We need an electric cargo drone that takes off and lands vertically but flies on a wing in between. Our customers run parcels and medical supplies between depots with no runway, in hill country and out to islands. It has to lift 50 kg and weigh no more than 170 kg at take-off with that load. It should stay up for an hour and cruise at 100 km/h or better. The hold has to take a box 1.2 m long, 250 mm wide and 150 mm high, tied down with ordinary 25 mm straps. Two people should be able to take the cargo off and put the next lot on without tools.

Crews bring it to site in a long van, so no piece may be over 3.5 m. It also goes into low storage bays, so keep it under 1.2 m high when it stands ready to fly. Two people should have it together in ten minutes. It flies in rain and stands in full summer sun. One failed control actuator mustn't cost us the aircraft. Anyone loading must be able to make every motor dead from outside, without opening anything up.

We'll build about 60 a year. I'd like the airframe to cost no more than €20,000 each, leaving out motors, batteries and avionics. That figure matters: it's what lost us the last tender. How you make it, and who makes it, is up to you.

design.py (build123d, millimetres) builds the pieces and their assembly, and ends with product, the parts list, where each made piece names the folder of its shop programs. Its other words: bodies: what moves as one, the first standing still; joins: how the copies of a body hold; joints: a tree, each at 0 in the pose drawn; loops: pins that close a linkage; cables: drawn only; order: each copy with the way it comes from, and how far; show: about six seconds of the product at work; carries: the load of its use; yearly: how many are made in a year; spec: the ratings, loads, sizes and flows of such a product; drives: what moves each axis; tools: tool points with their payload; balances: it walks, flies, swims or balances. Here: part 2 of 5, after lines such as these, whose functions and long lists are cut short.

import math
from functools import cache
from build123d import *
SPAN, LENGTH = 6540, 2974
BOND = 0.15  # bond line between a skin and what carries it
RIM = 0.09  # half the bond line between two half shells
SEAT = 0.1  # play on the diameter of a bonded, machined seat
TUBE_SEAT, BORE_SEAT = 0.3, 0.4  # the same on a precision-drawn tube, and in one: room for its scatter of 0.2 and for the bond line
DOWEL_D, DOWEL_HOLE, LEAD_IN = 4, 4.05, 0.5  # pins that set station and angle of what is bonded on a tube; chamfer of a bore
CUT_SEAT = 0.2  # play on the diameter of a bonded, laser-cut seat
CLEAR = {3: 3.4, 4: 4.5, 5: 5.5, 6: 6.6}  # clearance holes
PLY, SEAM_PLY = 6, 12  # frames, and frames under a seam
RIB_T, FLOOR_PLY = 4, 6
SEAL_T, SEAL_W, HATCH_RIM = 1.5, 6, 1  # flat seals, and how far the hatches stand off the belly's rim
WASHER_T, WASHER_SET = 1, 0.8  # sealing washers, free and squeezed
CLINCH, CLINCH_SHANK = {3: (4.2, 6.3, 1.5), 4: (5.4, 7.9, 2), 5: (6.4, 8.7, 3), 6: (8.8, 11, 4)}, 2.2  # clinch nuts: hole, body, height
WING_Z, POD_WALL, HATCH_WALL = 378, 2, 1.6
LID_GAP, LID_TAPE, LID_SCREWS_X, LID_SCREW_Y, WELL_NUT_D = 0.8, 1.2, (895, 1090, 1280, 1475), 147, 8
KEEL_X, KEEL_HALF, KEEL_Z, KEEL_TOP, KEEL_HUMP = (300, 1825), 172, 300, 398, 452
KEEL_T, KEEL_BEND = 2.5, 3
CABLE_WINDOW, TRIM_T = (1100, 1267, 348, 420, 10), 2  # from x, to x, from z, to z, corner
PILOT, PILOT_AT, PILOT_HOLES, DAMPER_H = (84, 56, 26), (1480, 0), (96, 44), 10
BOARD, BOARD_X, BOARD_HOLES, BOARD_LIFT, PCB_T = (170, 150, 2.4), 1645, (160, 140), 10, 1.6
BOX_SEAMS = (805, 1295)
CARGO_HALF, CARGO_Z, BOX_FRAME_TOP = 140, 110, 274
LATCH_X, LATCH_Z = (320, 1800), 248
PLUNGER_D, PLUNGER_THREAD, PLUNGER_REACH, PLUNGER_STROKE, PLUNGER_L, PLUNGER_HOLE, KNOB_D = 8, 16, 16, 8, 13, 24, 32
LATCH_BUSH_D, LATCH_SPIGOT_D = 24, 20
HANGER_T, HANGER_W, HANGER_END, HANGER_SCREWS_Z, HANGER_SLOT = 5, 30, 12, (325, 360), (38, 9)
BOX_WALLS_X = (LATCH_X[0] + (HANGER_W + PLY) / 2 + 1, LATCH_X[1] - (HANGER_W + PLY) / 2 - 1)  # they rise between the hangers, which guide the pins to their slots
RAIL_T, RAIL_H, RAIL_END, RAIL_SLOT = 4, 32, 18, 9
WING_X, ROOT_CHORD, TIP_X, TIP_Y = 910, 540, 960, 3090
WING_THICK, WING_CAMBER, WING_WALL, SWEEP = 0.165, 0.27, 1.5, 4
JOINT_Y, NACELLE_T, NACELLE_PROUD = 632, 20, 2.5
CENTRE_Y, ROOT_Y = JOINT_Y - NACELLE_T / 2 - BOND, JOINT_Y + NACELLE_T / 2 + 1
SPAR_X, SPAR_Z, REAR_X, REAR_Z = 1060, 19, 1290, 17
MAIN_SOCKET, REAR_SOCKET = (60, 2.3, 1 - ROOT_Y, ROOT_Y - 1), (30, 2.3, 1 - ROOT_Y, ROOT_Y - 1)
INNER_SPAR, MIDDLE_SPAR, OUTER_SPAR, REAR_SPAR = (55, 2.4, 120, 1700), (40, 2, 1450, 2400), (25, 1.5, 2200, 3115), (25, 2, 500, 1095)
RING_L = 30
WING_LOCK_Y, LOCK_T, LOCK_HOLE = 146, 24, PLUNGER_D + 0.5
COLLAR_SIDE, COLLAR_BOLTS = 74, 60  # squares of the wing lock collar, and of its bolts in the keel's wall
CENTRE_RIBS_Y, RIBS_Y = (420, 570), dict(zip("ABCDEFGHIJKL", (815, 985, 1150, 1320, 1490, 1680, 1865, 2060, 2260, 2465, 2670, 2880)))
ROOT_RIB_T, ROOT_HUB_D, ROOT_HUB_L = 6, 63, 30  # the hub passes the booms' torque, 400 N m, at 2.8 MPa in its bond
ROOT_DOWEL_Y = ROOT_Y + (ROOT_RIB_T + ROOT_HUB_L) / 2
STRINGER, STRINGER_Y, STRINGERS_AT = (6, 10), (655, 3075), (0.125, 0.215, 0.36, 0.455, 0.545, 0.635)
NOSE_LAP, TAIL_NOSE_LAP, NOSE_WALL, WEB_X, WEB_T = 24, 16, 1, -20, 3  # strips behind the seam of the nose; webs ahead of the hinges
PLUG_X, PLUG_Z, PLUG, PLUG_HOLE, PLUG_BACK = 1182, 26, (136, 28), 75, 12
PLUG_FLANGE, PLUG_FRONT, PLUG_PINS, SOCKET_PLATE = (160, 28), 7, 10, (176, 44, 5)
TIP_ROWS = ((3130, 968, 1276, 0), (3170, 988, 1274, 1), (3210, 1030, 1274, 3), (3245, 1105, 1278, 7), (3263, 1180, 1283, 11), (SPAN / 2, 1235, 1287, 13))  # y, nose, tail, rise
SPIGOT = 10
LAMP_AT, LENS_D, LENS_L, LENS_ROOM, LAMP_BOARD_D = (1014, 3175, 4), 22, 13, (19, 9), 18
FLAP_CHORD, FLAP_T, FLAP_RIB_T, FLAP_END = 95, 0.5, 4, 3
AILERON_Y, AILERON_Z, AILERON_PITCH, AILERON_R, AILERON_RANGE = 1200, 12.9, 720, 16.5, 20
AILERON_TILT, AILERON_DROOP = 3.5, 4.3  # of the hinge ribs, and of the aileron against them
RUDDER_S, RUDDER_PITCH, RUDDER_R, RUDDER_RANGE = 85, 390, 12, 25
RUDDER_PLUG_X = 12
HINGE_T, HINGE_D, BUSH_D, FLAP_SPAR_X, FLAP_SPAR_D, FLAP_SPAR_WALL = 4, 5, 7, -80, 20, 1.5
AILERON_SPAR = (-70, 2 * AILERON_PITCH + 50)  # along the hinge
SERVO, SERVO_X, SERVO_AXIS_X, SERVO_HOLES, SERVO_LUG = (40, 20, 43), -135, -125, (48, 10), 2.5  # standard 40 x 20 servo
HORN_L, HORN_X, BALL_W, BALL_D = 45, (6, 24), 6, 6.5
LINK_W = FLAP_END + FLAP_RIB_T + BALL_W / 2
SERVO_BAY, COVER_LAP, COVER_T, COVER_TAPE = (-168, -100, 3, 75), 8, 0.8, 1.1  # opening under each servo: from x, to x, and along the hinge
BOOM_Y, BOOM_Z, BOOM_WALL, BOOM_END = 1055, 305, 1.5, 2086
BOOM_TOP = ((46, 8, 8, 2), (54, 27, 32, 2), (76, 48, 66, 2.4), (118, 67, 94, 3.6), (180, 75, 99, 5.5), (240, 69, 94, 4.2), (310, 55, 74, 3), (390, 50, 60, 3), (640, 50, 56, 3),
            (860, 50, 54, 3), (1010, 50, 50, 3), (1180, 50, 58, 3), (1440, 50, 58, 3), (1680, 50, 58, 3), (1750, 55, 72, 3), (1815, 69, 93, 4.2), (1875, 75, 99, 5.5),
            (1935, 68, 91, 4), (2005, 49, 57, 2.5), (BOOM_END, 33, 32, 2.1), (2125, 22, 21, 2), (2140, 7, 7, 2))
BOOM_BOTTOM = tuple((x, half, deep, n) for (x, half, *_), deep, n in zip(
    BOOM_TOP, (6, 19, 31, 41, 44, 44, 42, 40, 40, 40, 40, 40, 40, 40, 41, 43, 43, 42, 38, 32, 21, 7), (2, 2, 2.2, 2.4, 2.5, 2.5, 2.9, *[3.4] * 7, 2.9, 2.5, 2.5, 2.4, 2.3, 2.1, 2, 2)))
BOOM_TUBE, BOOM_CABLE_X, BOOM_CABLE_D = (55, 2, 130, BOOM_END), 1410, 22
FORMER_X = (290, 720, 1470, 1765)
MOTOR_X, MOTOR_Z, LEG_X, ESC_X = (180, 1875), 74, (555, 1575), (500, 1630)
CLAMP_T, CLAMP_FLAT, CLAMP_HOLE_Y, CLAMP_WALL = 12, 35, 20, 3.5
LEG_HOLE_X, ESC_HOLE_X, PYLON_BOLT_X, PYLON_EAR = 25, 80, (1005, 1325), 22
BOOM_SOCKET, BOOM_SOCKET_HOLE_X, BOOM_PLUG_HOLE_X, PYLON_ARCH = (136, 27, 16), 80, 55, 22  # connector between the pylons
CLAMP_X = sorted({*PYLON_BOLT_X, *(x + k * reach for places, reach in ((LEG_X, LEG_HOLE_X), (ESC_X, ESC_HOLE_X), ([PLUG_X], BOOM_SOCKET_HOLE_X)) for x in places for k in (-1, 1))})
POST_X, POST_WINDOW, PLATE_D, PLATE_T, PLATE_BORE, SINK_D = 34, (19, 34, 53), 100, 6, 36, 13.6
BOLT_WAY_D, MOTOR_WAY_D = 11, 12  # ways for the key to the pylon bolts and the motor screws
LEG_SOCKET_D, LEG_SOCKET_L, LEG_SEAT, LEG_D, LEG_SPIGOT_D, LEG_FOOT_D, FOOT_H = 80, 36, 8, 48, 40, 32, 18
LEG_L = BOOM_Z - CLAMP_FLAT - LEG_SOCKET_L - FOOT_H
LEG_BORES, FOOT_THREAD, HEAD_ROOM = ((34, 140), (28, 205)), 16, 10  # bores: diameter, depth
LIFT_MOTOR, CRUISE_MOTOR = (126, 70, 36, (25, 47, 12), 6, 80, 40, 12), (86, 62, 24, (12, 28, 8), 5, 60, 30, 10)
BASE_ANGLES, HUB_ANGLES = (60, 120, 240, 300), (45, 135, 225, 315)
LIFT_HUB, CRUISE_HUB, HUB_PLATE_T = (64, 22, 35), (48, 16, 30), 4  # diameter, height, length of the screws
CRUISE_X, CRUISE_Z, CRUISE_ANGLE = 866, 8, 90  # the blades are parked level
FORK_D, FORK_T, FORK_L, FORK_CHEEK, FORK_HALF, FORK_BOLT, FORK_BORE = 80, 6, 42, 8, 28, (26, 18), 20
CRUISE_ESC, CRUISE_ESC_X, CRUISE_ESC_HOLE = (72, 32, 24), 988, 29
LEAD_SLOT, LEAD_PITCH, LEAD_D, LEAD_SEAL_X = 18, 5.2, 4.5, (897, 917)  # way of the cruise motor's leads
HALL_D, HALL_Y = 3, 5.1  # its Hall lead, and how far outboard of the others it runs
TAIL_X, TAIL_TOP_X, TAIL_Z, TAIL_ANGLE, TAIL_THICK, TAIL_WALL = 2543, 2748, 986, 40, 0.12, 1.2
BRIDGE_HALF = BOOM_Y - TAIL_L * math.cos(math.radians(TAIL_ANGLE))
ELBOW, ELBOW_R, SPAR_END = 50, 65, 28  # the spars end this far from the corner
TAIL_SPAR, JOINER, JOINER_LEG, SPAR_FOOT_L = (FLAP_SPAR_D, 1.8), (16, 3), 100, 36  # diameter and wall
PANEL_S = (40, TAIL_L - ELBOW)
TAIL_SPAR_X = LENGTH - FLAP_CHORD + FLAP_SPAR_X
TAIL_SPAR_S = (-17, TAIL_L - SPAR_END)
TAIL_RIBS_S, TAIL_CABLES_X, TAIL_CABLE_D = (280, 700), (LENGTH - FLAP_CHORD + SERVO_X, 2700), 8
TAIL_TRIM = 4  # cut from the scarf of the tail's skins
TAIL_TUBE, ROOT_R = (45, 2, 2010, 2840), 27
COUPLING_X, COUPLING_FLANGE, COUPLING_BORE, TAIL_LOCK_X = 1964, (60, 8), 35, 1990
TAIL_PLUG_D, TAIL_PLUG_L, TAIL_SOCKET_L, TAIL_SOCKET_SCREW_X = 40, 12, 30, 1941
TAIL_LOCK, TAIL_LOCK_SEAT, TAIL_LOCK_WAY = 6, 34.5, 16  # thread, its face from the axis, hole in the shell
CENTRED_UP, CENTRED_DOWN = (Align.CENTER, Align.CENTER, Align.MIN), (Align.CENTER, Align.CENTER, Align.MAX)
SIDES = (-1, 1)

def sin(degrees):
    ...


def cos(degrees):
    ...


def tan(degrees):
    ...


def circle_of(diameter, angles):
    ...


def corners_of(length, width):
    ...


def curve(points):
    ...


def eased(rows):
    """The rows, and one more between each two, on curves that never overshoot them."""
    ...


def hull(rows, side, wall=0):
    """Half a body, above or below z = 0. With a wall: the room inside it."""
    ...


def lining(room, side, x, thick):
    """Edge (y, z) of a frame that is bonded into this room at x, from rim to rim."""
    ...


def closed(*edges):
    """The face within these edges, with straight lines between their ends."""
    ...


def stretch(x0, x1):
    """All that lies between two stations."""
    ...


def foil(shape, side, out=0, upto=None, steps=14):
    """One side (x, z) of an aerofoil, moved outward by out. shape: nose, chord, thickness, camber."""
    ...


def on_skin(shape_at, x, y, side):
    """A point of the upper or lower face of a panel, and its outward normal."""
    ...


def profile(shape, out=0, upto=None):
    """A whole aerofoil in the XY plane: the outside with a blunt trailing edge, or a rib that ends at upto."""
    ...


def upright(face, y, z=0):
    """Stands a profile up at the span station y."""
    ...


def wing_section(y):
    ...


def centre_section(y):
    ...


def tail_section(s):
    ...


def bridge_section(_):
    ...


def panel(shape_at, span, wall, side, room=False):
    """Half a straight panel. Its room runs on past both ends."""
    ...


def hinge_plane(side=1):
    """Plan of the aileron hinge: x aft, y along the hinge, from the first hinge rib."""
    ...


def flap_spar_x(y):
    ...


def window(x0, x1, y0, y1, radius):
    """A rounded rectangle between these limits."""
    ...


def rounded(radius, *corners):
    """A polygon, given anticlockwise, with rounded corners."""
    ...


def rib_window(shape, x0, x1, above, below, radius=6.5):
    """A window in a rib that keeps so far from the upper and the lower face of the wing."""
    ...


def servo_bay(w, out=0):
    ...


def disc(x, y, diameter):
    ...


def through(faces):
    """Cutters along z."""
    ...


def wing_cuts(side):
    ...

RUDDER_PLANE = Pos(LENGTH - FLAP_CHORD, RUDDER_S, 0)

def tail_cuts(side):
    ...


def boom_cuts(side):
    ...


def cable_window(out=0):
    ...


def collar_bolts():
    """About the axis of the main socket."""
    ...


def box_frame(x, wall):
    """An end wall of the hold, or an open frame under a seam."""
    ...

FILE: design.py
def make_stern_frame():
    return box_frame(BOX_SEAMS[1], wall=False)


def make_cargo_floor():
    length = BOX_WALLS_X[1] - BOX_WALLS_X[0]
    with BuildPart() as floor:
        with BuildSketch():
            Rectangle(length - PLY, 2 * CARGO_HALF)
            Rectangle(length + PLY, CARGO_HALF)  # tenons
            with GridLocations(360, 2 * CARGO_HALF - 44, 4, 2):
                SlotOverall(34, 8, mode=Mode.SUBTRACT)  # for 25 mm straps
        extrude(amount=FLOOR_PLY)
    return floor.part


def make_container_rail():
    pitch = LATCH_X[1] - LATCH_X[0]
    with BuildPart() as rail:
        with BuildSketch():
            Rectangle(pitch + 2 * RAIL_END, RAIL_H)
            add([disc(k * pitch / 2, 0, LATCH_SPIGOT_D + CUT_SEAT) for k in SIDES], mode=Mode.SUBTRACT)
        extrude(amount=RAIL_T / 2, both=True)
    return rail.part


LATCH_BUSH_SECTION = [(LATCH_SPIGOT_D / 2 - 0.5, 0), (LATCH_SPIGOT_D / 2, 0.5), (LATCH_SPIGOT_D / 2, RAIL_T), (LATCH_BUSH_D / 2, RAIL_T), (LATCH_BUSH_D / 2, PLUNGER_REACH)]


def make_latch_bush():
    """Bonded into a rail. Gives its plunger a full thread."""
    return turned([(PLUNGER_THREAD / 2, 0), *LATCH_BUSH_SECTION, (PLUNGER_THREAD / 2, PLUNGER_REACH)])


# ---------------------------------------------------------------- tubes


def tube(diameter, wall, start, end, holes=()):
    """Along z, from start to end. holes: z, diameter, and the angle from x."""
    with BuildPart() as piece:
        with BuildSketch(Plane.XY.offset(start)):
            Circle(diameter / 2)
            Circle(diameter / 2 - wall, mode=Mode.SUBTRACT)
        extrude(amount=end - start)
        for z, bore, angle in holes:
            with BuildSketch(Plane((0, 0, z), x_dir=(0, 0, 1), z_dir=(cos(angle), sin(angle), 0))):
                Circle(bore / 2)
            extrude(amount=diameter, mode=Mode.SUBTRACT)
    return piece.part


POSTS_X = [x + k * POST_X for x in MOTOR_X for k in SIDES]
PYLONS_Y = [BOOM_Y + k * CLAMP_HOLE_Y for k in SIDES]
SOCKET_HOLES = [(k * WING_LOCK_Y, LOCK_HOLE, 180) for k in SIDES]
SPAR_HOLES = [SOCKET_HOLES[1], *((y, DOWEL_HOLE, 180) for y in (ROOT_DOWEL_Y, *PYLONS_Y))]
BOOM_HOLES = [(TAIL_LOCK_X, CLEAR[TAIL_LOCK], 180), (TAIL_SOCKET_SCREW_X, CLEAR[4], 180), (BOOM_CABLE_X, BOOM_CABLE_D, 0), *((x, DOWEL_HOLE, 90) for x in CLAMP_X + POSTS_X)]
TAIL_SPAR_HOLE = FLAP_SPAR_D + 0.25
TAIL_HOLES = [(TAIL_SPAR_X, TAIL_SPAR_HOLE, 0), *((x, TAIL_CABLE_D, 0) for x in TAIL_CABLES_X)]
FLAP_SPAR = (FLAP_SPAR_D, FLAP_SPAR_WALL)
BRIDGE_SPAR_HALF = BRIDGE_HALF - SPAR_END


def make_main_socket():
    return tube(*MAIN_SOCKET, SOCKET_HOLES)


def make_rear_socket():
    return tube(*REAR_SOCKET)


def make_inner_spar():
    return tube(*INNER_SPAR, SPAR_HOLES)


def make_middle_spar():
    return tube(*MIDDLE_SPAR)


def make_outer_spar():
    return tube(*OUTER_SPAR)


def make_rear_spar():
    return tube(*REAR_SPAR)


def make_aileron_spar():
    return tube(*FLAP_SPAR, *AILERON_SPAR)


def make_boom_tube():
    return tube(*BOOM_TUBE, BOOM_HOLES)


def make_tail_tube():
    return tube(*TAIL_TUBE, TAIL_HOLES)


def make_tail_spar():
    return tube(*TAIL_SPAR, *TAIL_SPAR_S)


def make_bridge_spar():
    return tube(*TAIL_SPAR, -BRIDGE_SPAR_HALF, BRIDGE_SPAR_HALF)


WING_LOCK_SEAT = MAIN_SOCKET[0] / 2 + PLUNGER_REACH + 0.3
COLLAR_FOOT = KEEL_HALF - KEEL_T - WING_LOCK_Y  # from the plunger to the keel's wall
COLLAR_L = COLLAR_FOOT + LOCK_T / 2


def tube_seat(tube_d, thick):
    """Cutter for the bore of a piece that is bonded on a tube, with a lead-in at each end."""
    r, half = (tube_d + TUBE_SEAT) / 2, thick / 2
    return turned([(0, -half), (r + LEAD_IN, -half), (r, LEAD_IN - half), (r, half - LEAD_IN), (r + LEAD_IN, half), (0, half)])


def dowel_hole(centre, way):
    """Cutter from the axis of a bore outward."""
    return Solid.make_cylinder(DOWEL_HOLE / 2, 40, Plane(centre, z_dir=way))


def lock_boss(seat, wide, r, corner=0):
    """Outline of a collar's boss. It runs out on tangents to arcs of radius r, whose centres lie by corner off both axes."""
    reach, across = seat - corner, wide / 2 - corner
    lean = math.degrees(math.atan2(reach, across) - math.acos(r / math.hypot(reach, across)))
    x, y = -corner - r * sin(lean), corner + r * cos(lean)
    return (x, y), (-seat, wide / 2), (-seat, -wide / 2), (x, -y)


def make_wing_lock_collar():
    """Bonded on the main socket, bonded and bolted to the keel's wall: it passes the pod's pitching moment to the wing. Its boss carries the plunger that locks the spar."""
    r = (COLLAR_SIDE - COLLAR_BOLTS) / 2
    bore = tube_seat(MAIN_SOCKET[0], COLLAR_L).moved(Pos(0, 0, COLLAR_FOOT - COLLAR_L / 2))
    with BuildPart() as collar:
        with BuildSketch(Plane.XY.offset(COLLAR_FOOT)):
            RectangleRounded(COLLAR_SIDE, COLLAR_SIDE, r)
            Polygon(*lock_boss(WING_LOCK_SEAT, 35, r, COLLAR_BOLTS / 2), align=None)
            add([disc(x, y, CLEAR[6]) for x, y in collar_bolts()], mode=Mode.SUBTRACT)
        extrude(amount=-COLLAR_L)
        add(bore, mode=Mode.SUBTRACT)
        with Locations(Plane((-WING_LOCK_SEAT, 0, 0), z_dir=(-1, 0, 0))):
            Hole(PLUNGER_THREAD / 2, WING_LOCK_SEAT)
    return collar.part


def make_tail_lock_collar():
    """Bonded on the boom tube, in line with its hole. Its boss carries the screw that locks the tail."""
    r = BOOM_TUBE[0] / 2 + 3
    bore = tube_seat(BOOM_TUBE[0], LOCK_T)
    with BuildPart() as collar:
        with BuildSketch():
            Circle(r)
            Polygon(*lock_boss(TAIL_LOCK_SEAT, 26, r), align=None)
        extrude(amount=LOCK_T / 2, both=True)
        add(bore, mode=Mode.SUBTRACT)
        with Locations(Plane((-TAIL_LOCK_SEAT, 0, 0), z_dir=(-1, 0, 0))):
            CounterSinkHole(CLEAR[TAIL_LOCK] / 2, SINK_D / 2, TAIL_LOCK_SEAT, counter_sink_angle=90)
    return collar.part


def turned(points):
    """A body of revolution about z, from its half section (r, z)."""
    with BuildPart() as piece:
        with BuildSketch(Plane.XZ):
            Polygon(*points, align=None)
        revolve(axis=Axis.Z)
    return piece.part


def ring_section(outer, inner):
    """Centres one spar tube in the next."""
    big, small = (outer[0] - 2 * outer[1] - BORE_SEAT) / 2, (inner[0] + TUBE_SEAT) / 2
    return [(small + 0.5, 0), (big - 0.5, 0), (big, 0.5), (big, RING_L - 0.5), (big - 0.5, RING_L), (small + 0.5, RING_L), (small, RING_L - 0.5), (small, 0.5)]


def make_inner_ring():
    return turned(ring_section(INNER_SPAR, MIDDLE_SPAR))


def make_outer_ring():
    return turned(ring_section(MIDDLE_SPAR, OUTER_SPAR))


# ---------------------------------------------------------------- wing


def spar_holes(main, rear):
    return [disc(SPAR_X, SPAR_Z, main + TUBE_SEAT), disc(REAR_X, REAR_Z, rear + TUBE_SEAT)]


def plug_window(size, play=0):
    return window(PLUG_X - size[0] / 2 - play, PLUG_X + size[0] / 2 + play, PLUG_Z - size[1] / 2 - play, PLUG_Z + size[1] / 2 + play, 7 + play)


def plug_screws():
    return [(PLUG_X + k * PLUG_HOLE, PLUG_Z) for k in SIDES]


def cruise_esc_screws():
    return [(CRUISE_ESC_X + k * CRUISE_ESC_HOLE, CRUISE_Z) for k in SIDES]


def fork_bolts():
    return [(CRUISE_X + FORK_BOLT[0], CRUISE_Z + k * FORK_BOLT[1]) for k in SIDES]


def make_centre_rib():
    shape = centre_section(CENTRE_Y)
    with BuildPart() as rib:
        with BuildSketch():
            add(profile(shape, -POD_WALL - 0.8 * BOND, WING_X + ROOT_CHORD - 45))
            add(spar_holes(MAIN_SOCKET[0], REAR_SOCKET[0]), mode=Mode.SUBTRACT)
            add([rib_window(shape, x0, x1, 11, 10) for x0, x1 in ((945, 1018), (1102, 1262), (1318, 1356))], mode=Mode.SUBTRACT)
        extrude(amount=RIB_T / 2, both=True)
    return rib.part


def make_nacelle_rib():
    """Its nose carries the cruise motor; the wing socket goes in and out through its long window."""
    nose, shape = CRUISE_X + FORK_T + 1, centre_section(CENTRE_Y)
    with BuildPart() as rib:
        with BuildSketch() as outline:
            add(profile(shape, NACELLE_PROUD))
            Polygon((nose, CRUISE_Z - FORK_HALF), (nose + 100, CRUISE_Z - FORK_HALF), (nose + 100, CRUISE_Z + FORK_HALF), (nose, CRUISE_Z + FORK_HALF), align=None)
            fillet([v for v in outline.vertices() if nose + 1 < v.X < nose + 100], 30)
            add([window(x0, x1, CRUISE_Z - LEAD_SLOT / 2, CRUISE_Z + LEAD_SLOT / 2, 7) for x0, x1 in ((nose - 20, CRUISE_ESC_X - 42), (CRUISE_ESC_X - 23, CRUISE_ESC_X + 22))], mode=Mode.SUBTRACT)  # ways of the leads
            add([*spar_holes(MAIN_SOCKET[0], REAR_SOCKET[0]), plug_window(PLUG_FLANGE, 2)], mode=Mode.SUBTRACT)
            add([rounded(6.5, (960, 25), (1023, 25), (1023, 59), (960, 41)), rib_window(shape, 1312, 1385, 6, 5)], mode=Mode.SUBTRACT)
            add([disc(x, z, CLEAR[6]) for x, z in fork_bolts()], mode=Mode.SUBTRACT)
            add([disc(x, z, 3) for x, z in cruise_esc_screws()], mode=Mode.SUBTRACT)
        extrude(amount=NACELLE_T / 2, both=True)
    return rib.part


def make_socket_plate():
    """Bonded behind the window of the nacelle rib. The wing socket is screwed to it from outside."""
    with BuildPart() as plate:
        with BuildSketch():
            add(plug_window(SOCKET_PLATE))
            add([plug_window(PLUG, 0.2), *(disc(x, z, 3) for x, z in plug_screws())], mode=Mode.SUBTRACT)
        extrude(amount=SOCKET_PLATE[2] / 2, both=True)
    return plate.part


def make_motor_fork():
    with BuildPart() as fork:
        Cylinder(FORK_D / 2, FORK_T, align=CENTRED_UP)
        with BuildSketch():
            with Locations(*[(0, k * (NACELLE_T + SEAT + FORK_CHEEK) / 2) for k in SIDES]):
                RectangleRounded(2 * FORK_HALF, FORK_CHEEK, 3)
        extrude(amount=FORK_L)
        add(through([disc(0, 0, FORK_BORE), *(disc(x, y, CLEAR[5]) for x, y in circle_of(CRUISE_MOTOR[5], BASE_ANGLES))]), mode=Mode.SUBTRACT)
        with BuildSketch(Plane.XZ):
            add([disc(k * FORK_BOLT[1], FORK_BOLT[0], CLEAR[6]) for k in SIDES])
        extrude(amount=FORK_D, both=True, mode=Mode.SUBTRACT)
    return fork.part


def root_rib(side):
    """Milled in one with the hub that grips the spar. Its inboard face lies on z = 0."""
    shape, (length, high, _), way = wing_section(ROOT_Y + ROOT_RIB_T), CRUISE_ESC, -side
    controller = window(CRUISE_ESC_X - length / 2 - 2, CRUISE_ESC_X + length / 2 + 2, CRUISE_Z - high / 2 - 2, CRUISE_Z + high / 2 + 2, 6.5)
    with BuildPart() as rib:
        with BuildSketch():
            add(profile(shape, -WING_WALL - 0.8 * BOND, sum(shape[:2]) - 40))
            add([plug_window(PLUG, 0.2), controller, rib_window(shape, 1312, 1362, 8, 7), *(disc(x, z, 3) for x, z in plug_screws())], mode=Mode.SUBTRACT)
        extrude(amount=way * ROOT_RIB_T)
        extrude(disc(SPAR_X, SPAR_Z, ROOT_HUB_D), amount=way * ROOT_HUB_L)
        add([*through(spar_holes(INNER_SPAR[0], REAR_SPAR[0])), dowel_hole((SPAR_X, SPAR_Z, way * (ROOT_DOWEL_Y - ROOT_Y)), (-1, 0, 0))], mode=Mode.SUBTRACT)
    return rib.part


def make_left_root_rib():
    return root_rib(-1)


def make_right_root_rib():
    return root_rib(1)


def make_root_seal():
    """Bonded on the nacelle rib. The wing squeezes it by a third."""
    shape = centre_section(CENTRE_Y)
    with BuildPart() as seal:
        with BuildSketch():
            add(profile(shape))
            add(profile(shape, -SEAL_W, sum(shape[:2]) - 62), mode=Mode.SUBTRACT)
        extrude(amount=SEAL_T / 2, both=True)
    return seal.part


def stringer_seat(part, y):
    """Middle of a stringer's top at the station y, and the normal of the skin there."""
    nose, chord, *_ = wing_section(y)
    point, normal = on_skin(wing_section, nose + part * chord, y, 1)
    return point - normal * (WING_WALL + BOND), normal


def make_stringer():
    """Bonded under the upper skin. It also holds the skin's growth with heat near that of the spars."""
    with BuildPart() as stringer:
        Box(*STRINGER, STRINGER_Y[1] - STRINGER_Y[0], align=(Align.CENTER, Align.MAX, Align.CENTER))
    return stringer.part


def rib_blank(shape, wall, upto, lap):
    """Outline of a rib between two skins, set back at its nose for the strip."""
    with BuildSketch() as blank:
        add(profile(shape, -wall - 0.7 * BOND, upto))
        with Locations((shape[0], 0)):
            Rectangle(2 * (lap + 1), 200, mode=Mode.SUBTRACT)
        add(profile(shape, -wall - NOSE_WALL - 1.7 * BOND, shape[0] + lap + 6))
    return blank.sketch


def make_wing_rib(letter):
    y = RIBS_Y[letter]
    shape = wing_section(y + RIB_T / 2)
    spar = next(d for d, _, _, end in (INNER_SPAR, MIDDLE_SPAR, OUTER_SPAR) if y < end)
    in_bay = AILERON_Y < y < AILERON_Y + 2 * AILERON_PITCH
    blank, above = rib_blank(shape, WING_WALL, sum(shape[:2]) - (FLAP_CHORD - WEB_X + WEB_T / 2 + 0.4 if in_bay else 40), NOSE_LAP), STRINGER[1] + 7
    with BuildPart() as rib:
        with BuildSketch():
            add(blank)
            add(disc(SPAR_X, SPAR_Z, spar + TUBE_SEAT), mode=Mode.SUBTRACT)
            aft = REAR_X - 24 if y < REAR_SPAR[3] else flap_spar_x(y) - 16
            if y < REAR_SPAR[3]:
                add(disc(REAR_X, REAR_Z, REAR_SPAR[0] + TUBE_SEAT), mode=Mode.SUBTRACT)
            else:
                with Locations((flap_spar_x(y), AILERON_Z - FLAP_SPAR_X * sin(AILERON_TILT))):
                    SlotOverall(FLAP_SPAR_D + TUBE_SEAT + 0.4, FLAP_SPAR_D + TUBE_SEAT, mode=Mode.SUBTRACT)  # the swept spar goes in from the tip
            add([rib_window(shape, SPAR_X + spar / 2 + 7, aft, above, 8), rib_window(shape, shape[0] + 44, SPAR_X - spar / 2 - 8, above, 9)], mode=Mode.SUBTRACT)
            for top, normal in (stringer_seat(part, y) for part in STRINGERS_AT):
                with Locations(Pos(top.X, top.Z) * Rot(0, 0, -math.degrees(math.atan2(normal.X, normal.Z)))):
                    Rectangle(STRINGER[0] + 0.4, 2 * (STRINGER[1] + BOND), mode=Mode.SUBTRACT)
        extrude(amount=RIB_T / 2, both=True)
    return rib.part


def nose_plane(shape_at, span, lap, hand=1):
    """Edge plane of a nose strip: y runs along the leading edge, z looks forward."""
    root, tip = (Vector(shape_at(y)[0], hand * y, 0) for y in span)
    ahead = Vector(0, 0, hand).cross(tip - root).normalized()
    return Plane((root + tip) / 2 - ahead * lap, x_dir=(0, 0, 1), z_dir=ahead)


def nose_body(shape_at, span, lap, depth):
    """The nose of a panel, so far under its outside, standing on the strip's plane."""
    sections = [upright(profile(shape_at(y), -depth, shape_at(y)[0] + 0.16 * shape_at(y)[1]), y).outer_wire() for y in (span[0] - 60, sum(span) / 2, span[1] + 60)]
    return Solid.make_loft(sections).moved(Location(nose_plane(shape_at, span, lap)).inverse())


def nose_room(shape_at, span, lap, wall):
    return nose_body(shape_at, span, lap, wall + BOND + NOSE_WALL)


def nose_strip(shape_at, span, lap, wall, left=False):
    """Laps both skins behind their seam at the leading edge."""
    with BuildPart() as strip:
        add(nose_body(shape_at, span, lap, wall + BOND))
        add(nose_room(shape_at, span, lap, wall), mode=Mode.SUBTRACT)
        Box(200, span[1] - span[0], 2 * lap, align=CENTRED_UP, mode=Mode.INTERSECT)
        if left:
            mirror(about=Plane.XZ, mode=Mode.REPLACE)
    return strip.part


WING_NOSE, TAIL_NOSE = (wing_section, STRINGER_Y, NOSE_LAP), (tail_section, (PANEL_S[0] + 2 * SPIGOT, PANEL_S[1] - 2 * SPIGOT), TAIL_NOSE_LAP)


def make_right_nose_strip():
    return nose_strip(*WING_NOSE, WING_WALL)


def make_left_nose_strip():
    return nose_strip(*WING_NOSE, WING_WALL, left=True)


def cove_web(shape_at, plan, wall, start, pitch):
    """Joins the two skins ahead of a control surface, from one hinge rib to the next. x runs along the hinge."""
    def height(w, side):
        spots = [(plan * Pos(WEB_X + k * WEB_T / 2, w, 0)).position for k in SIDES]
        return side * min(side * foil(shape_at(p.Y), side, -wall - 0.6 * BOND, p.X - side * 0.3)[-1].Y + RIM for p in spots)

    stations = [start + HINGE_T / 2 + BOND + (pitch - HINGE_T - 2 * BOND) * k / 4 for k in range(5)]
    with BuildPart() as web:
        with BuildSketch():
            add(closed(curve([(w, height(w, -1)) for w in stations]), curve([(w, height(w, 1)) for w in stations[::-1]])))
        extrude(amount=WEB_T / 2, both=True)
    return web.part


def make_wing_web(bay_number):
    return cove_web(wing_section, hinge_plane(), WING_WALL, bay_number * AILERON_PITCH, AILERON_PITCH)


PYLON_SOLE, PYLON_NOSE, PYLON_WEB = BOOM_Z + CLAMP_FLAT - WING_Z, 34, 12  # its nose lies 34 ahead of the main spar; the web lies between arch and window


def make_pylon():
    """Grips both spars and stands on two clamps of the boom. The boom's connector lies in its arch."""
    (front, rear), ear, arch_z, nose = PYLON_BOLT_X, PYLON_SOLE + PYLON_EAR, PYLON_SOLE + PYLON_ARCH, SPAR_X - PYLON_NOSE
    arch_x = [PLUG_X + k * (BOOM_SOCKET_HOLE_X + 10) for k in SIDES]
    with BuildPart() as pylon:
        with BuildSketch() as shape:
            Polygon((front - 10, PYLON_SOLE), (rear + 10, PYLON_SOLE), (rear + 10, ear), (REAR_X + 18, ear), (REAR_X + 18, 26), (REAR_X + 6, 34), (REAR_X - 50, 37), (SPAR_X + 40, 52),
                    (SPAR_X - 16, 52), (nose, 36), (nose, ear), (front - 10, ear), align=None)
            fillet([v for v in shape.vertices() if v.Y > ear - 1 and front < v.X < rear], 7)
            add(window(*arch_x, PYLON_SOLE - 20, arch_z, 7), mode=Mode.SUBTRACT)
            add([*spar_holes(INNER_SPAR[0], REAR_SPAR[0]), rounded(8, (SPAR_X + 37, arch_z + PYLON_WEB), (REAR_X - 22, arch_z + PYLON_WEB), (REAR_X - 22, 27), (SPAR_X + 37, 44))], mode=Mode.SUBTRACT)
        extrude(amount=CLAMP_T / 2, both=True)
        with BuildSketch(Plane.XZ):
            add([disc(x, 0, CLEAR[5]) for x in PYLON_BOLT_X])
        extrude(amount=-PYLON_SOLE, mode=Mode.SUBTRACT)
        with BuildSketch(Plane.XZ):
            add([disc(PLUG_X + k * BOOM_PLUG_HOLE_X, 0, 3) for k in SIDES])
        extrude(amount=-arch_z, mode=Mode.SUBTRACT)
        add(dowel_hole((SPAR_X, SPAR_Z, 0), (-1, 0, 0)), mode=Mode.SUBTRACT)
    return pylon.part


def skin(shape_at, span, wall, side, cuts=(), left=False):
    with BuildPart() as sheet:
        add(panel(shape_at, span, wall, side))
        add(panel(shape_at, span, wall, side, room=True), mode=Mode.SUBTRACT)
        add(stretch(0, LENGTH - TAIL_TRIM), mode=Mode.INTERSECT)
        if cuts:
            add(through(cuts), mode=Mode.SUBTRACT)
        if left:
            mirror(about=Plane.XZ, mode=Mode.REPLACE)
    return sheet.part


WING_SPAN = (ROOT_Y, TIP_Y - BOND)
TAIL_SPAN = (PANEL_S[0] + BOND, PANEL_S[1] - BOND)
BRIDGE_SPAN = (ELBOW + BOND - BRIDGE_HALF, BRIDGE_HALF - ELBOW - BOND)


def make_right_upper_skin():
    return skin(wing_section, WING_SPAN, WING_WALL, 1, wing_cuts(1))


def make_right_lower_skin():
    return skin(wing_section, WING_SPAN, WING_WALL, -1, wing_cuts(-1))


def make_left_upper_skin():
    return skin(wing_section, WING_SPAN, WING_WALL, 1, wing_cuts(1), left=True)


def make_left_lower_skin():
    return skin(wing_section, WING_SPAN, WING_WALL, -1, wing_cuts(-1), left=True)


def make_servo_cover():
    """Closes the opening under a servo, and passes its arm. It is turned over for the other side."""
    with BuildPart() as cover:
        with BuildSketch():
            add(servo_bay(0, COVER_LAP))
            add(window(SERVO_AXIS_X - 25, SERVO_AXIS_X + 21, LINK_W - 4, LINK_W + 9, 3.5), mode=Mode.SUBTRACT)
        extrude(amount=COVER_T / 2, both=True)
    return cover.part


def lamp_plane(side=1):
    """Floor of the lamp's socket, looking forward and outboard."""
    return Plane((LAMP_AT[0], side * LAMP_AT[1], LAMP_AT[2]), x_dir=(0, 0, 1), z_dir=(-1, side, 0))


def spigot(shape_at, wall, start, end, upto):
    """Reaches into two skins."""
    return Solid.make_loft([upright(profile(shape_at(y), -wall - 0.8 * BOND, upto), y).outer_wire() for y in (start, end)], ruled=True)


def gable(x0, x1, z, high, y0, y1, y2):
    """A lightening pocket that runs out in a ridge, so that it prints unsupported."""
    return Solid.make_loft([upright(window(x0, x1, z - h / 2, z + h / 2, h / 3), y).outer_wire() for y, h in ((y0, high), (y1, high), (y2, 1))], ruled=True)


def wing_tip(left):
    rows = [(TIP_Y, TIP_X, sum(wing_section(TIP_Y)[:2]), 0), *TIP_ROWS]
    foot = TIP_Y - SPIGOT
    with BuildPart() as tip:
        add(Solid.make_loft([upright(profile((nose, tail - nose, WING_THICK, WING_CAMBER)), y, rise).outer_wire() for y, nose, tail, rise in eased(rows)]))
        add(spigot(wing_section, WING_WALL, foot, TIP_Y + 2, rows[0][2] - 40))
        add([gable(985, 1036, 9, 22, foot - 1, TIP_Y + 15, TIP_Y + 35), gable(1125, 1185, 14, 22, foot - 1, TIP_Y + 90, TIP_Y + 110)], mode=Mode.SUBTRACT)
        with BuildSketch(Plane.XZ.offset(-OUTER_SPAR[3] - 2)):
            add(disc(SPAR_X, SPAR_Z, OUTER_SPAR[0] + TUBE_SEAT))
        extrude(amount=50, mode=Mode.SUBTRACT)
        with Locations(lamp_plane()):
            Cylinder(LENS_D / 2 + BOND, 40, align=CENTRED_UP, mode=Mode.SUBTRACT)
            Cylinder(3.5, 150, align=CENTRED_DOWN, mode=Mode.SUBTRACT)  # way of the lamp's lead
        if left:
            mirror(about=Plane.XZ, mode=Mode.REPLACE)
    return tip.part

def make_right_tip():
    return wing_tip(left=False)


def make_left_tip():
    return wing_tip(left=True)


def make_lens():
    with BuildPart() as lens:
        Cylinder(LENS_D / 2, LENS_L, align=CENTRED_UP)
        with Locations((0, 0, LENS_L)):
            Sphere(LENS_D / 2, arc_size1=0, align=CENTRED_UP)
        Cylinder(LENS_ROOM[0] / 2, LENS_ROOM[1], align=CENTRED_UP, mode=Mode.SUBTRACT)
    return lens.part


def make_lamp_board():
    with BuildPart() as board:
        Cylinder(LAMP_BOARD_D / 2, PCB_T, align=CENTRED_UP)
    return board.part


# ---------------------------------------------------------------- control surfaces


def flank(radius):
    """Angle and length of the flanks of a control surface, which meet at its trailing edge."""
    inner = radius - FLAP_T
    return math.degrees(math.asin((inner - 0.05) / FLAP_CHORD)), math.sqrt(FLAP_CHORD**2 - inner**2)


def wedge(radius, out, length):
    """The nose and flanks of a control surface, out from its outer face, with the hinge at the origin."""
    angle, r = flank(radius)[0], radius + out
    start = Vector(r * sin(angle), r * cos(angle))
    end = start + Vector(cos(angle), -sin(angle)) * length
    low = lambda p: Vector(p.X, -p.Y)
    return Face(Wire([Edge.make_three_point_arc(start, (-r, 0), low(start)), *Wire.make_polygon([low(start), low(end), end, start], close=False).edges()]))


def flank_plane(radius, along):
    """On the upper flank of a control surface, so far behind its hinge."""
    return Rot(0, 0, -flank(radius)[0]) * Pos(along, radius, 0) * Rot(-90, 0, 0)


def flap_skin(radius, pitch, plugged=False):
    """Rolled from one blank. The notches pass the horn at one end, and drain at the other. The plugged hole lets the rod be seen and oiled."""
    half, length = pitch / 2 - FLAP_END, flank(radius)[1]
    with BuildPart() as flap:
        with BuildSketch():
            add(wedge(radius, 0, length))
            add(wedge(radius, -FLAP_T, length), mode=Mode.SUBTRACT)
        extrude(amount=half, both=True)
        for k in SIDES:
            with Locations(Pos(0, 0, k * half) * Rot(0, 0, flank(radius)[0]) * Pos(sum(HORN_X) / 2 - 2, -radius, 0)):
                Box(HORN_X[1] - HORN_X[0] + 3, 4, 2 * FLAP_RIB_T + 0.6, mode=Mode.SUBTRACT)
        if plugged:
            with Locations(flank_plane(radius, RUDDER_PLUG_X)):
                Cylinder(BOLT_WAY_D / 2, 4, mode=Mode.SUBTRACT)
    return flap.part


def flap_rib(radius, horn):
    """Closes the end of a control surface and carries its bush."""
    with BuildPart() as rib:
        with BuildSketch():
            add(wedge(radius, -FLAP_T - SEAT, 72))
            if horn:
                Polygon((HORN_X[0], 0), (HORN_X[0], -radius - 2), (-4, 3 - HORN_L), (4, -3 - HORN_L), (HORN_X[1], -radius), (HORN_X[1], 0), align=None)
                add(disc(0, -HORN_L, 11))
                add(disc(0, -HORN_L, 3), mode=Mode.SUBTRACT)
            add([disc(0, 0, BUSH_D), disc(30, 0, radius - 5)], mode=Mode.SUBTRACT)
        extrude(amount=FLAP_RIB_T / 2, both=True)
    return rib.part


def make_aileron_skin():
    return flap_skin(AILERON_R, AILERON_PITCH)


def make_aileron_rib():
    return flap_rib(AILERON_R, horn=False)


def make_aileron_horn():
    return flap_rib(AILERON_R, horn=True)


def make_ruddervator_skin():
    return flap_skin(RUDDER_R, RUDDER_PITCH, plugged=True)


def make_ruddervator_rib():
    return flap_rib(RUDDER_R, horn=False)


def make_ruddervator_horn():
    return flap_rib(RUDDER_R, horn=True)


def servo_screws():
    return [(SERVO_X + x, y) for x, y in corners_of(*SERVO_HOLES)]


def hinge_rib(servo):
    """Sits on the spar and carries the hinge rod, with or without a servo."""
    with BuildPart() as rib:
        with BuildSketch():
            Circle(7)
            Polygon((0, 7), (FLAP_SPAR_X, 13.5), (FLAP_SPAR_X, -13.5), (0, -7), align=None)
            add(disc(FLAP_SPAR_X, 0, 27))
            if servo:
                add(window(SERVO_X - 30, FLAP_SPAR_X + 4, -13.5, 13.5, 4))
                with Locations((SERVO_X, 0)):
                    Rectangle(SERVO[0] + 0.4, SERVO[1] + 0.4, mode=Mode.SUBTRACT)
                add([disc(x, y, 3) for x, y in servo_screws()], mode=Mode.SUBTRACT)
            add([disc(0, 0, HINGE_D + 0.05), disc(FLAP_SPAR_X, 0, FLAP_SPAR_D + TUBE_SEAT), disc(-52, 0, 12), disc(-32, 0, 10)], mode=Mode.SUBTRACT)
        extrude(amount=HINGE_T / 2, both=True)
    return rib.part


def make_servo_rib():
    return hinge_rib(servo=True)


def make_hinge_rib():
    return hinge_rib(servo=False)


def hinge_rod(pitch):
    with BuildPart() as rod:
        Cylinder(HINGE_D / 2, 2 * pitch + HINGE_T)
    return rod.part


def make_aileron_rod():
    return hinge_rod(AILERON_PITCH)


def make_ruddervator_rod():
    return hinge_rod(RUDDER_PITCH)


# ---------------------------------------------------------------- booms


def boom_shell(rows, side):
    with BuildPart() as shell:
        add(hull(rows, side))
        add(hull(rows, side, BOOM_WALL), mode=Mode.SUBTRACT)
        add(stretch(0, BOOM_END - BOND), mode=Mode.INTERSECT)
        add(through(boom_cuts(side)), mode=Mode.SUBTRACT)
    return shell.part


def make_boom_top():
    return boom_shell(BOOM_TOP, 1)


def make_boom_bottom():
    return boom_shell(BOOM_BOTTOM, -1)


def former(x):
    """Centres the shells on the tube. The cables run through its notch."""
    with BuildPart() as ring:
        with BuildSketch():
            add(closed(curve(lining(hull(BOOM_TOP, 1, BOOM_WALL), 1, x, PLY)), curve(lining(hull(BOOM_BOTTOM, -1, BOOM_WALL), -1, x, PLY)[::-1])))
            Circle((BOOM_TUBE[0] + TUBE_SEAT) / 2, mode=Mode.SUBTRACT)
            add(window(-18, 18, 32, 120, 4), mode=Mode.SUBTRACT)
        extrude(amount=PLY / 2, both=True)
    return ring.part


def make_former_a():
    return former(FORMER_X[0])


def make_former_b():
    return former(FORMER_X[1])


def make_former_c():
    return former(FORMER_X[2])


def make_former_d():
    return former(FORMER_X[3])


CLAMP_THREAD, POST_THREAD = 10, 11.5  # tapped depths
POST_TOP, CLAMP_HALF = MOTOR_Z - PLATE_T, BOOM_TUBE[0] / 2 + CLAMP_WALL


def make_tube_clamp():
    """Bonded and pinned on the boom tube. Takes a leg, a controller, the boom's socket or the pylons."""
    bore = tube_seat(BOOM_TUBE[0], CLAMP_T)
    with BuildPart() as clamp:
        with BuildSketch() as shape:
            Polygon(*[(k * y, k * z) for k in SIDES for y, z in ((26, -CLAMP_FLAT), (CLAMP_HALF, -12), (CLAMP_HALF, 12), (26, CLAMP_FLAT))], align=None)
            fillet(shape.vertices(), 2)
        extrude(amount=CLAMP_T / 2, both=True)
        add([bore, dowel_hole((0, 0, 0), (-1, 0, 0))], mode=Mode.SUBTRACT)
        for k in SIDES:
            with Locations(Plane((0, k * CLAMP_FLAT, 0), x_dir=(1, 0, 0), z_dir=(0, k, 0))):
                with Locations(*[(j * CLAMP_HOLE_Y, 0) for j in SIDES]):
                    Cylinder(2.5, CLAMP_THREAD, align=CENTRED_DOWN, mode=Mode.SUBTRACT)
                    Cylinder(2.1, CLAMP_THREAD + 2, align=CENTRED_DOWN, mode=Mode.SUBTRACT)
    return clamp.part


def make_motor_post():
    """Bonded and pinned on the boom tube under a lift motor."""
    bore = tube_seat(BOOM_TUBE[0], CLAMP_T)
    with BuildPart() as post:
        with BuildSketch():
            Circle(CLAMP_HALF)
            Polygon((CLAMP_HALF, 0), (27, POST_TOP), (-27, POST_TOP), (-CLAMP_HALF, 0), align=None)
            add(window(-POST_WINDOW[0], *POST_WINDOW, 7), mode=Mode.SUBTRACT)
        extrude(amount=CLAMP_T / 2, both=True)
        add([bore, dowel_hole((0, 0, 0), (-1, 0, 0))], mode=Mode.SUBTRACT)
        with Locations(Plane((0, POST_TOP, 0), x_dir=(1, 0, 0), z_dir=(0, 1, 0))):
            with Locations(*[(j * CLAMP_HOLE_Y, 0) for j in SIDES]):
                Cylinder(3, POST_THREAD, align=CENTRED_DOWN, mode=Mode.SUBTRACT)
                Cylinder(2.5, POST_THREAD + 2, align=CENTRED_DOWN, mode=Mode.SUBTRACT)
    return post.part


def make_motor_plate():
    with BuildPart() as plate:
        Cylinder(PLATE_D / 2, PLATE_T, align=CENTRED_DOWN)
        Hole(PLATE_BORE / 2)
        with Locations(*circle_of(LIFT_MOTOR[5], BASE_ANGLES)):
            Hole(CLEAR[6] / 2)
        with Locations(*corners_of(2 * POST_X, 2 * CLAMP_HOLE_Y)):
            CounterSinkHole(CLEAR[6] / 2, SINK_D / 2, counter_sink_angle=90)
    return plate.part


def hub_plate(hub, motor):
    with BuildPart() as plate:
        Cylinder(hub[0] / 2 - 2, HUB_PLATE_T, align=CENTRED_UP)
        add(through([disc(0, 0, motor[7]), *(disc(x, y, CLEAR[motor[4]]) for x, y in circle_of(motor[6], HUB_ANGLES))]), mode=Mode.SUBTRACT)
    return plate.part


def make_rotor_plate():
    return hub_plate(LIFT_HUB, LIFT_MOTOR)


def make_propeller_plate():
    return hub_plate(CRUISE_HUB, CRUISE_MOTOR)


LEG_SOCKET_SECTION = [(LEG_SOCKET_D / 2 - 0.5, 0), (LEG_SOCKET_D / 2, -0.5), (LEG_SOCKET_D / 2, -LEG_SEAT), (LEG_D / 2 + 7, -24), (LEG_D / 2 + 1.5, -LEG_SOCKET_L)]
LEG_SPIGOT_L = LEG_SOCKET_L - 2
LEG_SECTION = [(LEG_SPIGOT_D / 2 - 0.5, LEG_SPIGOT_L), (LEG_SPIGOT_D / 2, LEG_SPIGOT_L - 0.5), (LEG_SPIGOT_D / 2, 0), (LEG_D / 2, 0), (LEG_FOOT_D / 2, -LEG_L)]


def make_leg_socket():
    bore = (LEG_SPIGOT_D + SEAT) / 2
    with BuildPart() as socket:
        add(turned([(bore, 0), *LEG_SOCKET_SECTION, (bore + 0.5, -LEG_SOCKET_L), (bore, 0.5 - LEG_SOCKET_L)]))
        add(through(disc(x, y, CLEAR[5]) for x, y in corners_of(2 * LEG_HOLE_X, 2 * CLAMP_HOLE_Y)), mode=Mode.SUBTRACT)
        with Locations(*[(x, y, -LEG_SEAT) for x, y in corners_of(2 * LEG_HOLE_X, 2 * CLAMP_HOLE_Y)]):
            Cylinder(HEAD_ROOM / 2, LEG_SOCKET_L, align=CENTRED_DOWN, mode=Mode.SUBTRACT)
    return socket.part


def make_leg():
    with BuildPart() as leg:
        add(turned([(0, LEG_SPIGOT_L), *LEG_SECTION, (0, -LEG_L)]))
        with Locations((0, 0, LEG_SPIGOT_L)):
            for diameter, deep in LEG_BORES:
                Cylinder(diameter / 2, deep, align=CENTRED_DOWN, mode=Mode.SUBTRACT)
        with Locations((0, 0, -LEG_L)):
            Cylinder(4, FOOT_THREAD, align=CENTRED_UP, mode=Mode.SUBTRACT)
            Cylinder(3.4, FOOT_THREAD + 4, align=CENTRED_UP, mode=Mode.SUBTRACT)
    return leg.part


# ---------------------------------------------------------------- tail

COUPLING_R = (BOOM_TUBE[0] - 2 * BOOM_TUBE[1] - BORE_SEAT) / 2
COUPLING_END = BOOM_END + COUPLING_FLANGE[1]
COUPLING_OUTSIDE = [(COUPLING_R - 1, COUPLING_X), (COUPLING_R, COUPLING_X + 1), (COUPLING_R, BOOM_END), (COUPLING_FLANGE[0] / 2, BOOM_END), (COUPLING_FLANGE[0] / 2, BOOM_END + 3), (COUPLING_R, COUPLING_END)]
COUPLING_SEAT = (TAIL_TUBE[0] + TUBE_SEAT) / 2
COUPLING_INSIDE = [(COUPLING_SEAT + 0.5, COUPLING_END), (COUPLING_SEAT, COUPLING_END - 0.5), (COUPLING_SEAT, TAIL_TUBE[2]), (COUPLING_BORE / 2, TAIL_TUBE[2]),
                   (COUPLING_BORE / 2, COUPLING_X + TAIL_PLUG_L), (TAIL_PLUG_D / 2, COUPLING_X + TAIL_PLUG_L), (TAIL_PLUG_D / 2, COUPLING_X)]


def make_tail_coupling():
    """Bonded on the tail tube. Slides into the boom tube up to its flange; a countersunk screw sets its angle and draws it against the wall."""
    with BuildPart() as coupling:
        add(turned(COUPLING_OUTSIDE + COUPLING_INSIDE))
        with BuildSketch(Plane.YZ):
            add(disc(0, TAIL_LOCK_X, TAIL_LOCK))
        extrude(amount=-COUPLING_R - 1, mode=Mode.SUBTRACT)
    return coupling.part


SPAR_FOOT_R = (TAIL_TUBE[0] - 2 * TAIL_TUBE[1] - BORE_SEAT) / 2
SPAR_FOOT_SECTION = [(SPAR_FOOT_R - 1, SPAR_FOOT_L / 2), (SPAR_FOOT_R, SPAR_FOOT_L / 2 - 1), (SPAR_FOOT_R, -SPAR_FOOT_L / 2)]


def make_spar_foot():
    """Bonded in the tail tube. The tail spar stands 40 deep in it and the tube's wall."""
    with BuildPart() as foot:
        add(turned([(0, SPAR_FOOT_L / 2), *SPAR_FOOT_SECTION, (0, -SPAR_FOOT_L / 2)]))
        Cylinder(TAIL_SPAR_HOLE / 2, TAIL_TUBE[0], rotation=(0, 90, 0), mode=Mode.SUBTRACT)
    return foot.part


@cache
def tail_root():
    """The fairing in which a tail panel meets its tube."""
    end = TAIL_TUBE[3]
    with BuildPart() as root:
        with BuildSketch():
            with BuildLine():
                Polyline((LENGTH, 5), (LENGTH, 0), (TAIL_X - 10, 0), (TAIL_X - 10, ROOT_R - 3), (TAIL_X + 30, ROOT_R), (end + 10, ROOT_R))
                TangentArc((end + 10, ROOT_R), (LENGTH, 5), tangent=(1, 0))
            make_face()
        revolve(axis=Axis.X)
        add(Solid.make_loft([upright(profile(tail_section(s)), s).outer_wire() for s in (2, PANEL_S[0])], ruled=True))
        add(spigot(tail_section, TAIL_WALL, PANEL_S[0] - 2, PANEL_S[0] + SPIGOT, LENGTH - 35))
    return root.part


def make_tail_socket():
    with BuildPart() as socket:
        add(tail_root())
        add(stretch(0, TAIL_TUBE[3]), mode=Mode.INTERSECT)
        with BuildSketch(Plane.YZ):
            Circle(TAIL_TUBE[0] / 2 + BOND)
        extrude(amount=LENGTH, mode=Mode.SUBTRACT)
        with BuildSketch(Plane.XZ):
            add([disc(TAIL_SPAR_X, 0, FLAP_SPAR_D + 2 * BOND), *(disc(x, 0, TAIL_CABLE_D) for x in TAIL_CABLES_X)])
        extrude(amount=-100, mode=Mode.SUBTRACT)
    return socket.part


def make_tail_cone():
    end, plug = TAIL_TUBE[3], TAIL_TUBE[0] / 2 - TAIL_TUBE[1] - BOND
    with BuildPart() as cone:
        add(tail_root())
        add(stretch(end, LENGTH + 1), mode=Mode.INTERSECT)
        with Locations(Plane.YZ.offset(end - SPIGOT)):
            Cylinder(plug, SPIGOT, align=CENTRED_UP)
            Cone(plug - 2.5, 1, 115, align=CENTRED_UP, mode=Mode.SUBTRACT)
    return cone.part


def make_right_outer_tail_skin():
    return skin(tail_section, TAIL_SPAN, TAIL_WALL, 1, tail_cuts(1), left=True)


def make_right_inner_tail_skin():
    return skin(tail_section, TAIL_SPAN, TAIL_WALL, -1, tail_cuts(-1), left=True)


def make_left_outer_tail_skin():
    return skin(tail_section, TAIL_SPAN, TAIL_WALL, 1, tail_cuts(1))


def make_left_inner_tail_skin():
    return skin(tail_section, TAIL_SPAN, TAIL_WALL, -1, tail_cuts(-1))


def make_bridge_skin():
    return skin(bridge_section, BRIDGE_SPAN, TAIL_WALL, 1)


def tail_rib(s):
    shape = tail_section(s + RIB_T / 2)
    blank = rib_blank(shape, TAIL_WALL, LENGTH - FLAP_CHORD + WEB_X - WEB_T / 2 - BOND, TAIL_NOSE_LAP)
    with BuildPart() as rib:
        with BuildSketch():
            add(blank)
            add([disc(TAIL_SPAR_X, 0, FLAP_SPAR_D + TUBE_SEAT), window(shape[0] + 28, TAIL_SPAR_X - 22, -7, 7, 6)], mode=Mode.SUBTRACT)
        extrude(amount=RIB_T / 2, both=True)
    return rib.part


def make_lower_tail_rib():
    return tail_rib(TAIL_RIBS_S[0])


def make_upper_tail_rib():
    return tail_rib(TAIL_RIBS_S[1])


def make_tail_web(bay_number):
    return cove_web(tail_section, RUDDER_PLANE, TAIL_WALL, bay_number * RUDDER_PITCH, RUDDER_PITCH)


def make_tail_nose_strip():
    return nose_strip(*TAIL_NOSE, TAIL_WALL)


ELBOW_BEND, ELBOW_SPAR_X = ELBOW_R * tan(TAIL_ANGLE / 2), TAIL_SPAR_X - TAIL_TOP_X


def make_spar_joiner():
    """A bent tube, bonded 72 deep in a tail spar and in the bridge spar. It carries the corner's 40 N m at 120 MPa. The corner is at the origin."""
    with BuildPart() as joiner:
        with BuildLine(Plane.YZ) as path:
            FilletPolyline((JOINER_LEG, 0), (0, 0), (-JOINER_LEG * cos(TAIL_ANGLE), -JOINER_LEG * sin(TAIL_ANGLE)), radius=ELBOW_R)
        with BuildSketch(Plane.XZ.offset(-JOINER_LEG)):
            Circle(JOINER[0] / 2)
            Circle(JOINER[0] / 2 - JOINER[1], mode=Mode.SUBTRACT)
        sweep(path=path.line)
    return joiner.part


def elbow_fairing(x0, x1):
    """Fairs the corner between a panel and the bridge, ahead of the joiner or behind it. The nose of the corner is at the origin; the bridge lies toward +y."""
    shape = (0, *bridge_section(0)[1:])
    groove = disc(ELBOW_SPAR_X, 0, FLAP_SPAR_D + TUBE_SEAT)
    outside = upright((profile(shape) - groove).face(), ELBOW_BEND)
    with BuildPart() as arm:
        extrude(outside, amount=ELBOW - ELBOW_BEND, dir=(0, 1, 0))
        extrude(upright((profile(shape, -TAIL_WALL - 0.8 * BOND, shape[1] - 35) - groove).face(), ELBOW), amount=SPIGOT, dir=(0, 1, 0))
        with BuildSketch(Plane.XZ.offset(-SPAR_END)):
            add(window(ELBOW_SPAR_X + 20, ELBOW_SPAR_X + 90, -6, 6, 5))
        extrude(amount=-ELBOW, mode=Mode.SUBTRACT)
    with BuildPart() as elbow:
        revolve(outside, Axis((0, ELBOW_BEND, -ELBOW_R), (1, 0, 0)), TAIL_ANGLE)
        add([arm.part, arm.part.mirror(Plane((0, 0, 0), z_dir=(0, cos(TAIL_ANGLE / 2), sin(TAIL_ANGLE / 2))))])
        add(stretch(x0, x1), mode=Mode.INTERSECT)
    return elbow.part


def make_elbow_nose():
    return elbow_fairing(-1, ELBOW_SPAR_X - RIM)


def make_tail_elbow():
    return elbow_fairing(ELBOW_SPAR_X + RIM, LENGTH)


# ---------------------------------------------------------------- bought: standard parts

CAP_HEADS = {3: (5.5, 2.5), 4: (7, 3), 5: (8.5, 4), 6: (10, 5)}  # ISO 4762: diameter, key
BUTTON_HEADS = {4: 7.6, 5: 9.5, 6: 10.5}  # ISO 7380


@cache
def make_screw(kind, d, length):
    tip = [(0, -length), (d / 2 - 0.12 * d, -length), (d / 2, 0.12 * d - length)]
    across, key = CAP_HEADS[d]
    if kind == "Button screw":  # ISO 7380
        key, top = max(key - 1, 2.5), 0.55 * d
        r = BUTTON_HEADS[d] / 2
        head = [(d / 2, 0), (r, 0), (r, 0.08 * d), (0.9 * r, 0.22 * d), (0.4 * d, top)]
    elif kind == "Countersunk screw":  # ISO 10642
        key, top = key - 1, 0
        head = [(d / 2, -0.62 * d), (1.12 * d, 0)]
    else:
        top = d
        head = [(d / 2, 0), (across / 2, 0), (across / 2, 0.9 * d), (across / 2 - 0.1 * d, d)]
    with BuildPart() as screw:
        add(turned([*tip, *head, (0, top)]))
        with BuildSketch(Plane.XY.offset(top)):
            RegularPolygon(key / 2, 6, major_radius=False)
        extrude(amount=-(0.55 if kind == "Screw" else 0.35) * d, mode=Mode.SUBTRACT)
    return screw.part


def make_lock_nut(d, across, high):
    with BuildPart() as nut:
        with BuildSketch():
            RegularPolygon(across / 2, 6, major_radius=False)
        extrude(amount=0.75 * high)
        Cylinder(0.46 * across, high, align=CENTRED_UP)
        Hole(d / 2)
    return nut.part


def make_dowel(length):
    """ISO 2338. It stands along z."""
    r = DOWEL_D / 2
    return turned([(0, 0), (r - 0.17, 0), (r, 0.63), (r, length - 0.63), (r - 0.17, length), (0, length)])


def make_spar_nose(spar):
    """Domed tube insert. It leads a spar into its socket, and the ribs onto the spar."""
    r, bore = spar[0] / 2, spar[0] / 2 - spar[1] + 0.04
    return turned([(0, -8), (r - 5, -8), (r - 0.2, -1), (r - 0.2, 0), (bore, 0), (bore, 10), (bore - 0.5, 12), (bore - 2, 12), (bore - 2, 0), (r - 6, -6), (0, -6)])


def make_clinch_nut(d):
    """Its shank reaches along z into the sheet."""
    hole, body, high = CLINCH[d]
    with BuildPart() as nut:
        Cylinder(body / 2, high, align=CENTRED_DOWN)
        Cylinder(hole / 2 + 0.02, CLINCH_SHANK, align=CENTRED_UP)
        Hole(d / 2)
    return nut.part


def make_cable_bush(hole, length):
    with BuildPart() as bush:
        Cylinder((hole - CUT_SEAT) / 2, length, align=CENTRED_UP)
        Hole(hole / 2 - 1)
    return bush.part


STUD_L = {3: 5, 5: 5, 6: 6}


def make_spacer(d, across, length, stud=None):
    """Hexagon spacer with a stud below and a thread above."""
    with BuildPart() as spacer:
        with BuildSketch():
            RegularPolygon(across / 2, 6, major_radius=False)
        extrude(amount=length)
        Cylinder(d / 2, stud or STUD_L[d], align=CENTRED_DOWN)
        with Locations((0, 0, length)):
            Cylinder(d / 2, min(2 * d, length - 2), align=CENTRED_DOWN, mode=Mode.SUBTRACT)
    return spacer.part


def make_damper():
    with BuildPart() as damper:
        Cylinder(5, DAMPER_H, align=CENTRED_UP)
        Cylinder(1.5, STUD_L[3], align=CENTRED_DOWN)
        with Locations((0, 0, DAMPER_H)):
            Cylinder(1.5, 6, align=CENTRED_DOWN, mode=Mode.SUBTRACT)
    return damper.part


def make_plunger_body():
    """Indexing plunger. Its collar bears at z = 0."""
    with BuildPart() as body:
        Cylinder(PLUNGER_THREAD / 2, PLUNGER_REACH, align=CENTRED_DOWN)
        Cylinder(10, 3, align=CENTRED_UP)
        with BuildSketch():
            RegularPolygon(8.5, 6, major_radius=False)
        extrude(amount=PLUNGER_L - 0.05)
        Hole(PLUNGER_D / 2 + 0.03)
        with Locations((0, 0, -8)):
            Cylinder(5.55, PLUNGER_STROKE + 2.1, align=CENTRED_UP, mode=Mode.SUBTRACT)
    return body.part


def make_plunger_pin():
    r, tip, top = PLUNGER_D / 2, -PLUNGER_REACH - PLUNGER_STROKE, PLUNGER_L + 9
    return turned([(0, tip), (r - 1, tip), (r, tip + 1.5), (r, -7.95), (5.5, -7.95), (5.5, -5.95), (r, -5.95), (r, PLUNGER_L), (KNOB_D / 2 - 5, PLUNGER_L), (KNOB_D / 2, PLUNGER_L + 4),
                   (KNOB_D / 2, top - 2), (KNOB_D / 2 - 4, top), (0, top)])


def make_bush():
    """Pressed into its reamed seat. Its flange leaves 0.25 of end play."""
    with BuildPart() as bush:
        Cylinder(BUSH_D / 2 + 0.03, FLAP_RIB_T, align=CENTRED_DOWN)
        Cylinder(5.5, 0.75, align=CENTRED_UP)
        Hole(HINGE_D / 2 + 0.03)
    return bush.part


def make_sealing_washer(d):
    return turned([(d / 2, 0), (d + 0.5, 0), (d + 0.5, WASHER_T), (d / 2, WASHER_T)])


def make_well_nut():
    """The bulge that its screw draws up behind the skin isn't drawn"""
    r = WELL_NUT_D / 2 + 0.1
    return turned([(2, -12), (r, -12), (r, 0), (5.5, 0), (5.5, WASHER_T), (2, WASHER_T)])


def make_blanking_plug():
    r = BOLT_WAY_D / 2 + 0.1
    return turned([(0, -3.4), (r, -3.4), (r, 1.4), (r - 1.5, 1.8), (0, 1.8)])


def make_hanger_grommet():
    with BuildPart() as grommet:
        with BuildSketch():
            RectangleRounded(HANGER_SLOT[0] + 0.3, HANGER_SLOT[1] + 0.3, 4.35)
            Rectangle(HANGER_W, HANGER_T, mode=Mode.SUBTRACT)
        extrude(amount=-14)
    return grommet.part


def make_lead_grommet():
    with BuildPart() as grommet:
        with BuildSketch(Plane.YZ):
            Rectangle(NACELLE_T, LEAD_SLOT + 0.2)
            add([disc(HALL_Y, 0, HALL_D + 0.2), *(disc(0, k * LEAD_PITCH, LEAD_D + 0.2) for k in (-1, 0, 1))], mode=Mode.SUBTRACT)
        extrude(amount=LEAD_SEAL_X[1] - LEAD_SEAL_X[0])
    return grommet.part


def make_edge_trim():
    """Lines the cable window of the keel. Its lips aren't drawn"""
    with BuildPart() as trim:
        with BuildSketch():
            add(cable_window())
            add(cable_window(-TRIM_T), mode=Mode.SUBTRACT)
        extrude(amount=KEEL_T, both=True)
    return trim.part
